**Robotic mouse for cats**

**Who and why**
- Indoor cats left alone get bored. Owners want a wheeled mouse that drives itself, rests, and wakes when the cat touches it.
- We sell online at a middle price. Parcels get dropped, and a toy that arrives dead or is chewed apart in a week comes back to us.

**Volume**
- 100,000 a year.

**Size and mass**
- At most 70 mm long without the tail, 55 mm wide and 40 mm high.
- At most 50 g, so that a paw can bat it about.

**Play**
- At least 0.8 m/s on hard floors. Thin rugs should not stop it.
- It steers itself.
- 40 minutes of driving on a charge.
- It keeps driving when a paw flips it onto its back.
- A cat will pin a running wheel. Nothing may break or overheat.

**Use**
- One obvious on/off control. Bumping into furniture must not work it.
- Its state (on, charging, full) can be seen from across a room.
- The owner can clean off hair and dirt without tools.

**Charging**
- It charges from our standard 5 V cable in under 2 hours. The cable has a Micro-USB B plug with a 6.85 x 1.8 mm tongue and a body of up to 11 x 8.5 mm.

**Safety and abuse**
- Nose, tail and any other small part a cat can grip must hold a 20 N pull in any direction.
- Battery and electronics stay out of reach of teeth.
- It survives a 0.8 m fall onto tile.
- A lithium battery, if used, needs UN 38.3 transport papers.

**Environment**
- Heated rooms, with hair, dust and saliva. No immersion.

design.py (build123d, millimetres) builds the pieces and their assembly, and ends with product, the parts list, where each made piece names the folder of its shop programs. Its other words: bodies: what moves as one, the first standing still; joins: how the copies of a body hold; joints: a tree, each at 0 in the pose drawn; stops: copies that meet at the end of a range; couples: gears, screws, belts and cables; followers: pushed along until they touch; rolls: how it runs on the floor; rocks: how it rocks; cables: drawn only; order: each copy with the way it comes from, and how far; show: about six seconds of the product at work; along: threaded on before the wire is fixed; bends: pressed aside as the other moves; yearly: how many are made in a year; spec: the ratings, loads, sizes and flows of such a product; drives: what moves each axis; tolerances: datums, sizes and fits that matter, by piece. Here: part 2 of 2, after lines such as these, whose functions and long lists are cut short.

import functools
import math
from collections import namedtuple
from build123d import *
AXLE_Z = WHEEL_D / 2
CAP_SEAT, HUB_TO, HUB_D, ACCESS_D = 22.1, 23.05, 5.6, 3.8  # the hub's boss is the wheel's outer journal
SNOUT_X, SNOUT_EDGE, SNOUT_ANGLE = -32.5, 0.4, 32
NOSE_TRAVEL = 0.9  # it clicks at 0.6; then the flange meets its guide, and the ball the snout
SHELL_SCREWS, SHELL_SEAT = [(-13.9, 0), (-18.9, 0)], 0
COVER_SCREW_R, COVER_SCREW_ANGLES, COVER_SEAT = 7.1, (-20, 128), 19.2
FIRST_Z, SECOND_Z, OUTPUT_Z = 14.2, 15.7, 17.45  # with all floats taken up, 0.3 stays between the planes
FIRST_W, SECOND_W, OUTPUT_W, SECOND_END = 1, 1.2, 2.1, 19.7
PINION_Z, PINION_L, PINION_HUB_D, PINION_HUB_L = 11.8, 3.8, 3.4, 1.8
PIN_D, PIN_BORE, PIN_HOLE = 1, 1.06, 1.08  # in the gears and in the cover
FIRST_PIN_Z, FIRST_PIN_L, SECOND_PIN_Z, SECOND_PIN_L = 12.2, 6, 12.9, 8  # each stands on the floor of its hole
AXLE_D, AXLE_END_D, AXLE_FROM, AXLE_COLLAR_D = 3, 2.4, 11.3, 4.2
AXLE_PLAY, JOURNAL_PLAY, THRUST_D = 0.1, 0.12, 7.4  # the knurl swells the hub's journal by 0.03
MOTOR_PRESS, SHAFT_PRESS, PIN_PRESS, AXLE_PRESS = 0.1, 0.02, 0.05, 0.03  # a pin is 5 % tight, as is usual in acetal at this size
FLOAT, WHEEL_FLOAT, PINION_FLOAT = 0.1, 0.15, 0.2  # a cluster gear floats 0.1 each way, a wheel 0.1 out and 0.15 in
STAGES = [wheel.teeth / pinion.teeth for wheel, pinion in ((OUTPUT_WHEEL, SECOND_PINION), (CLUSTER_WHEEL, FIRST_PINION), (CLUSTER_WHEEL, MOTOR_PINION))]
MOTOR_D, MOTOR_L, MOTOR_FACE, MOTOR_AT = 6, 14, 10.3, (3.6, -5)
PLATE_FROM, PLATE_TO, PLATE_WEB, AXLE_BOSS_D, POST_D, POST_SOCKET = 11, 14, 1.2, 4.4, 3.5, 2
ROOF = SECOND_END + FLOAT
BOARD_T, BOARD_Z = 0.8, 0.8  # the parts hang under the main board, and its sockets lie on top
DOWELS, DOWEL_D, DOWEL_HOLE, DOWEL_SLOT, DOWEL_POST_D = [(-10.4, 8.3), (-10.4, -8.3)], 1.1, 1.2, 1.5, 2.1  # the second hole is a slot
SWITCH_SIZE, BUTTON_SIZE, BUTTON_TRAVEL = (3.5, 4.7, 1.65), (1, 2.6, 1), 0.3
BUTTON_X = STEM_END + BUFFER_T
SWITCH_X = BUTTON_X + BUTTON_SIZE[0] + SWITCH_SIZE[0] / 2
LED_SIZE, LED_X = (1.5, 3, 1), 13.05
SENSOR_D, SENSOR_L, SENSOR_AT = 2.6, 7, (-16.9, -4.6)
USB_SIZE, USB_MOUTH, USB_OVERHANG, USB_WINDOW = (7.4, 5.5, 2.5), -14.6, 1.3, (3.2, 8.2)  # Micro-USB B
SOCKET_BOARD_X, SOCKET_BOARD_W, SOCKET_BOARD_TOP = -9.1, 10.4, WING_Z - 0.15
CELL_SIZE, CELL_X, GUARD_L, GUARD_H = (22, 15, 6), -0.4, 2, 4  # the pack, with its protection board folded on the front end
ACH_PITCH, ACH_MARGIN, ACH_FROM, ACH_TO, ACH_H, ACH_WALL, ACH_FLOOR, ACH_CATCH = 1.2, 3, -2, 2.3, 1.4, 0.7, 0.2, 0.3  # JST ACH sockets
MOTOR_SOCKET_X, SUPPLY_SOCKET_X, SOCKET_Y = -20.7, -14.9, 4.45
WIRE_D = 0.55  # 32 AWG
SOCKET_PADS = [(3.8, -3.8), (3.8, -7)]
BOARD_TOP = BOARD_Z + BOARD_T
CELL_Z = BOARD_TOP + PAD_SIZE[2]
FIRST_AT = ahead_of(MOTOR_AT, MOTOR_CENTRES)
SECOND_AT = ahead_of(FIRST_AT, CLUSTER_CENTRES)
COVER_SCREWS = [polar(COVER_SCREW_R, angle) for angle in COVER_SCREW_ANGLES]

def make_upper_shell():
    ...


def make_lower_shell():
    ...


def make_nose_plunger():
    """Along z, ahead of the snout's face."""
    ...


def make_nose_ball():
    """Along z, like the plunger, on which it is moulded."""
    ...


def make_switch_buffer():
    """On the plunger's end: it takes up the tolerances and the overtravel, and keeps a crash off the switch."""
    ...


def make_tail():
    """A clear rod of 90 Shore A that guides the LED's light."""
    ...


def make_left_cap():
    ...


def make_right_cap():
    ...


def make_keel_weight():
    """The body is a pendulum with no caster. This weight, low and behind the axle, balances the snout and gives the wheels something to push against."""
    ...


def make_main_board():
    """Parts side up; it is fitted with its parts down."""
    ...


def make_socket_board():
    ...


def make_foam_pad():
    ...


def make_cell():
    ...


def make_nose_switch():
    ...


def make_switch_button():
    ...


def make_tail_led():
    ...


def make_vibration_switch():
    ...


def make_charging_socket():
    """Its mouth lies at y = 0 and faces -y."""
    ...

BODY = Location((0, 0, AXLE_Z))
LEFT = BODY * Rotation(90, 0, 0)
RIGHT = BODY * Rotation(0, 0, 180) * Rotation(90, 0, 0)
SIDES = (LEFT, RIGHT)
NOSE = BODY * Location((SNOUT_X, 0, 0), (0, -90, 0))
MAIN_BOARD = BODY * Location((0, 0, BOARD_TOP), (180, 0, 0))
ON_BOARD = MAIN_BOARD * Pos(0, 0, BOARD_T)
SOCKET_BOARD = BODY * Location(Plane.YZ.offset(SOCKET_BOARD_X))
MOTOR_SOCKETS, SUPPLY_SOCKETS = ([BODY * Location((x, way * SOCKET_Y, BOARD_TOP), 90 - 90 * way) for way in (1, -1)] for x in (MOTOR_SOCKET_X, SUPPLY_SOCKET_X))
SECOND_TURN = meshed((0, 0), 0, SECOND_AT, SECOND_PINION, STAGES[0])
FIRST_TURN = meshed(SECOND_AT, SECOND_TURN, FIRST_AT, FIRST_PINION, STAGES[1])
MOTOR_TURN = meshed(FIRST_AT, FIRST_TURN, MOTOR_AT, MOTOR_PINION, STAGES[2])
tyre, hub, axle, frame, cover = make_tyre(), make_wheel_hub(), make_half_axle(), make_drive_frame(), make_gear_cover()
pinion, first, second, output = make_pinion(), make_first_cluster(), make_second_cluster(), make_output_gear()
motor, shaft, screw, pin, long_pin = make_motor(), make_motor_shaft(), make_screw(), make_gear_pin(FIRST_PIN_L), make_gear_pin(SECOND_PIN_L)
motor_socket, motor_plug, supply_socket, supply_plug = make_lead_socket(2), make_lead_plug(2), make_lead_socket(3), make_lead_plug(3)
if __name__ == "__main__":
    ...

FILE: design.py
    assembly = Compound(children=[
        BODY * make_lower_shell(),  # Lower shell-1
        BODY * make_upper_shell(),  # Upper shell-1
        NOSE * make_nose_ball(),  # Nose ball-1
        NOSE * make_nose_plunger(),  # Nose plunger-1
        NOSE * Pos(0, 0, SNOUT_X - BUTTON_X) * make_switch_buffer(),  # Switch buffer-1
        BODY * make_tail(),  # Tail-1
        *[side * tyre for side in SIDES],  # Tyre
        *[side * hub for side in SIDES],  # Wheel hub
        LEFT * make_left_cap(),  # Left wheel cap-1
        RIGHT * make_right_cap(),  # Right wheel cap-1
        *[side * axle for side in SIDES],  # Half axle
        *[side * frame for side in SIDES],  # Drive frame
        *[side * cover for side in SIDES],  # Gear cover
        *[side * Pos(*MOTOR_AT, MOTOR_FACE) * motor for side in SIDES],  # Motor
        *[side * Location((*MOTOR_AT, MOTOR_FACE), MOTOR_TURN) * shaft for side in SIDES],  # Motor shaft
        *[side * Location((*MOTOR_AT, PINION_Z), MOTOR_TURN) * pinion for side in SIDES],  # Pinion
        *[side * Location((*FIRST_AT, FIRST_Z), FIRST_TURN) * first for side in SIDES],  # First cluster gear
        *[side * Location((*SECOND_AT, SECOND_Z), SECOND_TURN) * second for side in SIDES],  # Second cluster gear
        *[side * Pos(0, 0, OUTPUT_Z) * output for side in SIDES],  # Output gear
        *[side * Pos(*FIRST_AT, FIRST_PIN_Z) * pin for side in SIDES],  # Gear pin
        *[side * Pos(*SECOND_AT, SECOND_PIN_Z) * long_pin for side in SIDES],  # Long gear pin
        *[side * Pos(*at, COVER_SEAT) * screw for side in SIDES for at in COVER_SCREWS],  # Screw
        *[BODY * Location((*at, SHELL_SEAT), (180, 0, 0)) * screw for at in SHELL_SCREWS],  # Screw
        BODY * make_keel_weight(),  # Keel weight-1
        MAIN_BOARD * make_main_board(),  # Main board-1
        ON_BOARD * Pos(SWITCH_X, 0) * make_nose_switch(),  # Nose switch-1
        ON_BOARD * Pos(SWITCH_X, 0) * make_switch_button(),  # Switch button-1
        ON_BOARD * Pos(LED_X, 0) * make_tail_led(),  # Tail LED-1
        ON_BOARD * Pos(SENSOR_AT[0], -SENSOR_AT[1]) * make_vibration_switch(),  # Vibration switch-1
        *[place * motor_socket for place in MOTOR_SOCKETS],  # Motor socket
        *[place * motor_plug for place in MOTOR_SOCKETS],  # Motor plug
        *[place * supply_socket for place in SUPPLY_SOCKETS],  # Supply socket
        *[place * supply_plug for place in SUPPLY_SOCKETS],  # Supply plug
        SOCKET_BOARD * make_socket_board(),  # Socket board-1
        SOCKET_BOARD * Pos(0, USB_MOUTH, BOARD_T) * make_charging_socket(),  # Charging socket-1
        BODY * Pos(CELL_X + GUARD_L / 2, 0, BOARD_TOP) * make_foam_pad(),  # Foam pad-1
        BODY * Pos(CELL_X, 0, CELL_Z) * make_cell(),  # Cell-1
    ])

WHITE, TEAL = "#f2f2f4 plastic", "#5fc6be plastic"
MOTOR = "brushed coreless DC motor 6 x 14, 3.7 V 0.3 W, 15000 rpm, shaft 0.8 with a flat"
SWITCH = "side-push tactile switch EVQ-PUJ, 1.6 N, 0.3 travel, 12 V 50 mA"
MOTOR_RATED, MOTOR_PEAK, EFFICIENCY = 0.05e-3, 0.2e-3, 0.9**3  # N m at the shaft; the peak is that at the controller's mean of 0.14 A, and a stall gives 0.55e-3
WHEEL_RPM = 500  # 0.94 m/s, set by the controller's pulses; the motor's 15000 rpm would give 555
RATIO = math.prod(STAGES)


def world(place, *point):
    return [round(v, 3) for v in (place * Pos(*point)).position]


def wheel_joints(name, side):
    hinges = (("wheel", (0, 0)), ("second gear", SECOND_AT), ("first gear", FIRST_AT), ("motor", MOTOR_AT))
    return [{"name": f"{name} {what}", "type": "hinge", "on": "body", "moves": f"{name} {what}", "at": world(side, *at, FIRST_Z), "axis": [0, -1, 0]} for what, at in hinges]


def wheel_bodies(name, n):
    return {f"{name} wheel": [f"Half axle-{n}", f"Output gear-{n}", f"Wheel hub-{n}", f"{name.title()} wheel cap-1", f"Tyre-{n}"],
            f"{name} second gear": [f"Second cluster gear-{n}"], f"{name} first gear": [f"First cluster gear-{n}"], f"{name} motor": [f"Motor shaft-{n}", f"Pinion-{n}"]}


def wheel_joins(name, n):
    return [[f"Motor-{n}", f"Drive frame-{n}", "press"], [f"Pinion-{n}", f"Motor shaft-{n}", "press"],
            [f"Gear pin-{n}", f"Drive frame-{n}", "press"], [f"Long gear pin-{n}", f"Drive frame-{n}", "press"],
            [f"Output gear-{n}", f"Half axle-{n}", "press"], [f"Wheel hub-{n}", f"Half axle-{n}", "press"],
            [f"{name.title()} wheel cap-1", f"Wheel hub-{n}", "glue"], [f"Tyre-{n}", f"Wheel hub-{n}", "snap"]]


def gear_train(name, n):
    train = (("wheel", f"Output gear-{n}"), ("second gear", f"Second cluster gear-{n}"), ("first gear", f"First cluster gear-{n}"), ("motor", f"Pinion-{n}"))
    return [{"follows": f"{name} {fast}", "drive": f"{name} {slow}", "ratio": -ratio, "between": [pinion, wheel]} for (slow, wheel), (fast, pinion), ratio in zip(train, train[1:], STAGES)]


def put(what, way=None, travel=20):
    return {"put": what if isinstance(what, list) else [what], **({"from": way, "travel": travel} if way else {})}


def drive_half(name, n, out):
    outside, inside = [0, out, 0], [0, -out, 0]
    return [{"group": f"{name} motor", "steps": [put([f"Motor-{n}", f"Motor shaft-{n}"]), put(f"Pinion-{n}", outside)]},
            {"group": f"{name} drive", "steps": [put(f"Drive frame-{n}"), put([f"Gear pin-{n}", f"Long gear pin-{n}"], outside), put(f"@{name} motor", inside)]}]


def wheel_steps(name, n, out):
    """Gear and hub are pressed on aside, with the cover between them and the axle on an anvil. Until the cap is glued on, two screws take all three off again."""
    outside = [0, out, 0]
    return [put(f"First cluster gear-{n}", outside), put(f"Second cluster gear-{n}", outside),
            {"group": f"{name} axle", "steps": [put(f"Half axle-{n}"), *[put(f"{what}-{n}", outside) for what in ("Output gear", "Gear cover", "Wheel hub")]]},
            put(f"@{name} axle", outside), put([f"Screw-{2 * n - 1}", f"Screw-{2 * n}"], outside), put(f"Tyre-{n}", outside), put(f"{name.title()} wheel cap-1", outside)]


def wire(colour, *way):
    """A lead through points (x, y, z, direction) about the body's origin."""
    return {"d": WIRE_D, "finish": f"{colour} plastic", "through": [["body", world(BODY, x, y, z), list(heading)] for x, y, z, heading in way]}


def plug_end(x, way):
    """Where a wire enters its plug, on the right (way 1) or the left side (-1) of the main board."""
    return x, way * (SOCKET_Y + ACH_TO), BOARD_TOP + (ACH_H + ACH_FLOOR) / 2, (0, -way, 0)


def motor_leads(way):
    """From the motor's back, out of the open cradle, forward under the board's edge and up round it. The left motor's (way 1) leave on the right."""
    x, z, back = way * MOTOR_AT[0], MOTOR_AT[1], way * (MOTOR_L - MOTOR_FACE)
    leads = []
    for colour, k in (("red", 0), ("blue", 1)):
        apart = k * (WIRE_D + FLOAT)
        if way > 0:
            out = [(x + 1, back, z + 1 - 2 * k, (0, 1, 0)), (x + 2.6 + apart, 7.2, z + 2.4, (0, 0.5, 1)), (x + 0.6, 8.6 + apart, -0.2, (-1, 0.15, 0)), (-x, 8.9 + apart, -0.2, (-1, 0.1, 0))]
        else:
            out = [(x - 1, back, z + 1 - 2 * k, (0, -1, 0)), (x - 3.3, -7.8 - apart, z + 2.4 - 0.3 * k, (-0.6, -0.7, 0.5))]
        leads.append(wire(colour, *out, (DOWELS[0][0], way * (9.85 + apart), -0.8, (-1, 0, 0)), (-15.5, way * (9.3 + apart), -0.3, (-1, -way * 0.2, 0.4)),
                          (-18.3 - 0.5 * k, way * (8.65 + apart), 2.2, (-1, -way * 0.1, 0.25)), plug_end(MOTOR_SOCKET_X + (0.5 - k) * ACH_PITCH, way)))
    return leads


def cell_leads():
    """From the protection board, out to the left and down into their plug."""
    front, z = CELL_X - CELL_SIZE[0] / 2, CELL_Z + CELL_SIZE[2] / 2 + 0.9
    return [wire(colour, (front, y, z, (-1, 0, 0)), (SUPPLY_SOCKET_X + dx, -6.7, z, (0, -1, 0)), (SUPPLY_SOCKET_X + dx, -8.5, z - 1.8, (0, 0, -1)), plug_end(SUPPLY_SOCKET_X + dx, -1))
            for colour, y, dx in (("black", -4.4, ACH_PITCH), ("red", -3, -ACH_PITCH))]


def charge_leads():
    """From the socket board, up round the main board's right edge into their plug."""
    return [wire(colour, (SOCKET_BOARD_X, *start, (-1, 0, 0)), (SUPPLY_SOCKET_X + dx + 0.5, 7.2, -2.6, (-0.5, 0.7, 0.7)), (SUPPLY_SOCKET_X + dx, 8.5, 0.6, (0, 0, 1)), plug_end(SUPPLY_SOCKET_X + dx, 1))
            for colour, start, dx in zip(("red", "black"), SOCKET_PADS, (ACH_PITCH, -ACH_PITCH))]


def close_bore(at, z, d):
    """A bore or journal that sets a gear's centre. A mould holds the pins' holes a little closer than the larger ones."""
    band, position = (0.035, 0.08) if d < 2 * PIN_D else (0.04, 0.09)
    return {"at": [round(v, 3) for v in (*at, z)], "d": round(d, 3), "size": [-band, band], "position": position}


ABOVE, BELOW = [0, 0, 1], [0, 0, -1]
SOCKETS, PLUGS = ([f"{lead} {half}-{n}" for lead in ("Motor", "Supply") for n in (1, 2)] for half in ("socket", "plug"))
product = {
    "name": "Two-wheeled robot cat toy",
    "yearly": 100000,
    "pieces": {
        "Lower shell": {"folder": "lower_shell", "material": "ABS", "finish": WHITE},
        "Upper shell": {"folder": "upper_shell", "material": "ABS", "finish": WHITE},
        "Nose ball": {"folder": "nose_ball", "material": "TPU", "finish": TEAL},
        "Nose plunger": {"folder": "nose_plunger", "material": "PC", "finish": TEAL},
        "Switch buffer": {"folder": "switch_buffer", "material": "rubber NBR", "finish": "black rubber"},
        "Tail": {"folder": "tail", "material": "TPU", "finish": "clear"},
        "Tyre": {"folder": "tyre", "material": "TPU", "finish": TEAL},
        "Wheel hub": {"folder": "wheel_hub", "material": "ABS", "finish": WHITE},
        "Left wheel cap": {"folder": "left_cap", "material": "ABS", "finish": WHITE},
        "Right wheel cap": {"folder": "right_cap", "material": "ABS", "finish": WHITE},
        "Half axle": {"folder": "half_axle", "material": "cold-heading steel C10C", "finish": "nickel"},
        "Drive frame": {"folder": "drive_frame", "material": "acetal (POM)", "finish": "black plastic"},
        "Gear cover": {"folder": "gear_cover", "material": "acetal (POM)", "finish": "black plastic"},
        "Pinion": {"folder": "pinion", "material": "PA6", "finish": "#eee9d8 plastic"},
        "First cluster gear": {"folder": "first_cluster", "material": "PA6", "finish": "#eee9d8 plastic"},
        "Second cluster gear": {"folder": "second_cluster", "material": "PA6", "finish": "#eee9d8 plastic"},
        "Output gear": {"folder": "output_gear", "material": "acetal (POM)", "finish": "#eee9d8 plastic"},
        "Keel weight": {"folder": "keel_weight", "material": "zinc", "finish": "zinc"},
        "Main board": {"folder": "main_board", "material": "FR4", "finish": "green"},
        "Socket board": {"folder": "socket_board", "material": "FR4", "finish": "green"},
        "Foam pad": {"folder": "foam_pad", "material": "foam", "finish": "dark grey foam"},
        "Motor": {"bought": MOTOR, "material": "steel", "finish": "nickel", "grams": 1.7},
        "Motor shaft": {"bought": MOTOR, "material": "steel", "finish": "steel", "grams": 0.07},
        "Gear pin": {"bought": f"ISO2338 {PIN_D}x{FIRST_PIN_L}"},
        "Long gear pin": {"bought": f"ISO2338 {PIN_D}x{SECOND_PIN_L}"},
        "Screw": {"bought": "TAPPING 1.7x6"},
        "Nose switch": {"bought": SWITCH, "finish": "steel", "grams": 0.06},
        "Switch button": {"bought": SWITCH, "finish": "black plastic", "grams": 0.01},
        "Tail LED": {"bought": "side-view RGB LED 3015, common anode, 20 mA", "finish": "clear", "grams": 0.01},
        "Vibration switch": {"bought": "spring vibration switch 2.6 x 7, surface mount, 12 V 20 mA", "finish": "brass", "grams": 0.1},
        "Charging socket": {"bought": "Micro-USB B socket USB3076, 5 V 1.8 A", "finish": "steel", "grams": 0.25},
        "Motor socket": {"bought": "JST ACH header BM02B-ACHSS, 2 ways, 1 A", "material": "PBT-GF30", "finish": "#e8e0c8 plastic", "grams": 0.03},
        "Motor plug": {"bought": "JST ACH plug ACHR-02V-S, 2 ways, 1 A, crimped on its lead", "material": "PBT-GF30", "finish": "#e8e0c8 plastic", "grams": 0.02},
        "Supply socket": {"bought": "JST ACH header BM03B-ACHSS, 3 ways, 1 A", "material": "PBT-GF30", "finish": "#e8e0c8 plastic", "grams": 0.04},
        "Supply plug": {"bought": "JST ACH plug ACHR-03V-S, 3 ways, 1 A, crimped on its lead", "material": "PBT-GF30", "finish": "#e8e0c8 plastic", "grams": 0.03},
        "Cell": {"bought": "lithium polymer battery 601520, 3.7 V 0.135 Ah, 10 C pulses, with protection circuit and series PTC thermistor", "finish": "aluminium", "grams": 3.5},
    },
    "bodies": {"body": ["Lower shell-1"], "nose": ["Nose ball-1", "Nose plunger-1", "Switch buffer-1"], "button": ["Switch button-1"], **wheel_bodies("left", 1), **wheel_bodies("right", 2)},
    "joins": [*wheel_joins("left", 1), *wheel_joins("right", 2), ["Nose ball-1", "Nose plunger-1", "overmould"], ["Switch buffer-1", "Nose plunger-1", "glue"], ["Keel weight-1", "Lower shell-1", "glue"],
              ["Foam pad-1", "Main board-1", "glue"], ["Cell-1", "Foam pad-1", "glue"], ["Charging socket-1", "Socket board-1", "solder"],
              *[[part, "Main board-1", "solder"] for part in ("Nose switch-1", "Tail LED-1", "Vibration switch-1", *SOCKETS)],
              *[[plug, socket, "snap"] for plug, socket in zip(PLUGS, SOCKETS)]],
    "joints": [*wheel_joints("left", LEFT), *wheel_joints("right", RIGHT),
               {"name": "nose", "type": "slide", "on": "body", "moves": "nose", "at": world(BODY, SNOUT_X, 0, 0), "axis": [1, 0, 0], "range": [0, NOSE_TRAVEL]},
               {"name": "button", "type": "slide", "on": "body", "moves": "button", "at": world(BODY, BUTTON_X, 0, 0), "axis": [1, 0, 0], "range": [0, BUTTON_TRAVEL]}],
    # The switch's own dome returns button and nose. The buffer gives 0.3 up to the click and 0.3 after it, which covers the tolerances either way.
    # The controller switches on or off only after a press of 3 s, so a knock on a wall does neither.
    "followers": [{"joint": "button", "between": ["Switch button-1", "Switch buffer-1"], "toward": -1}],
    "bends": [["Switch buffer-1", "Switch button-1"]],
    "stops": [{"joint": "nose", "at": at, "between": [what, "Lower shell-1"]} for at, what in ((0, "Nose plunger-1"), (NOSE_TRAVEL, "Nose ball-1"))],
    "couples": [*gear_train("left", 1), *gear_train("right", 2)],
    "drives": [{"joint": f"{name} wheel", "by": [f"Motor-{n}", f"Motor shaft-{n}"], "rated": round(MOTOR_RATED * RATIO * EFFICIENCY, 4),
                "peak": round(MOTOR_PEAK * RATIO * EFFICIENCY, 4), "speed": 6 * WHEEL_RPM} for name, n in (("left", 1), ("right", 2))],
    "rolls": {"along": [-1, 0, 0], "wheels": [["left wheel", "Tyre-1"], ["right wheel", "Tyre-2"]]},
    # The body swings about the axle, not on runners, and from 11 degrees nose up the tail bends on the floor
    "rocks": {"axis": [0, 1, 0], "centre": [0, 0, AXLE_Z], "range": [-20, 24]},
    # Supply: VBAT, 3.7 V from the cell's protection board by two leads and Supply plug-2 to J1; 0.2 A mean, and pulses of 0.8 A with both motors stalled.
    # Supply: VBUS, 5 V 0.14 A from the Micro-USB socket by two leads and Supply plug-1 to J2 and the charger U3.
    # Left motor (10 ohms): bridge B of U2, by J3 and Motor plug-1. Right motor: bridge A, by J4 and Motor plug-2. Each bridge bears 1.5 A, each plug 1 A.
    # Each bridge has a shunt of its own and chops only from 0.48 A, above a stall (0.39 A on a full cell). The controller U1 reads each motor's filtered current,
    # holds its mean to 0.14 A by pulses with coasting between them, and backs off a wheel that stays blocked for 0.3 s.
    # The nose switch (on, off and stop), the vibration switch and the LED sit on the main board, at pins of U1.
    # The two plugs of one side differ in size, and no lead reaches across the board.
    "cables": [*motor_leads(1), *motor_leads(-1), *cell_leads(), *charge_leads()],
    # Gears and journals are greased, the tyres' seats get glue before the tyres snap on, and the charge lead is soldered to the socket board on the bench; none is a step here
    "order": [*drive_half("left", 1, -1), *drive_half("right", 2, 1),
              {"group": "drive", "steps": [put("@left drive"), put("@right drive", [0, 1, 0])]},
              {"group": "socket", "steps": [put("Socket board-1"), put("Charging socket-1", [1, 0, 0])]},
              {"group": "board", "steps": [put("Main board-1"), put(["Nose switch-1", "Switch button-1"], BELOW), put(["Tail LED-1", "Vibration switch-1"], BELOW), put(SOCKETS, ABOVE)]},
              {"group": "nose", "steps": [put("Nose plunger-1"), put("Nose ball-1", [-1, 0, 0]), put("Switch buffer-1", [1, 0, 0])]},
              put("Lower shell-1"), *[put(what, ABOVE, 30) for what in ("Keel weight-1", "@socket", "@drive", "@board", "Foam pad-1", "Cell-1", PLUGS, "@nose", "Tail-1", "Upper shell-1")],
              put(["Screw-5", "Screw-6"], BELOW, 30), *wheel_steps("left", 1, -1), *wheel_steps("right", 2, 1)],
    "show": [{"move": {"nose": NOSE_TRAVEL}, "seconds": 0.5}, {"move": {"nose": 0}, "light": True, "seconds": 0.4},
             {"move": {"roll": 70, "rock": 10}, "seconds": 1.1}, {"move": {"rock": -8}, "seconds": 0.4},
             {"move": {"roll": 130, "rock": 10}, "seconds": 1}, {"move": {"rock": 0}, "seconds": 0.4},
             {"move": {"roll": 0, "rock": -18}, "seconds": 1.6}, {"move": {"rock": 0}, "seconds": 0.6}],
    "tolerances": {"Drive frame": {"features": [close_bore((0, 0), PLATE_TO - 1, AXLE_END_D + AXLE_PLAY), close_bore(MOTOR_AT, MOTOR_FACE - 1, MOTOR_D - MOTOR_PRESS),
                                                *[close_bore(at, PLATE_TO - 0.5, PIN_D - PIN_PRESS) for at in (FIRST_AT, SECOND_AT)]]},
                   "Gear cover": {"features": [close_bore((0, 0), ROOF + 0.5, HUB_D + JOURNAL_PLAY), *[close_bore(at, ROOF + 0.6, PIN_HOLE) for at in (FIRST_AT, SECOND_AT)]]},
                   "Wheel hub": {"features": [close_bore((0, 0), ROOF + 0.5, HUB_D)]},
                   **{f"{which} cluster gear": {"features": [close_bore((0, 0), SECOND_W, PIN_BORE)]} for which in ("First", "Second")}},
    "spec": {"size": [None, 55, 36], "grams": 46, "volts": 3.7, "watts": 0.74, "run_hours": 0.67},
}
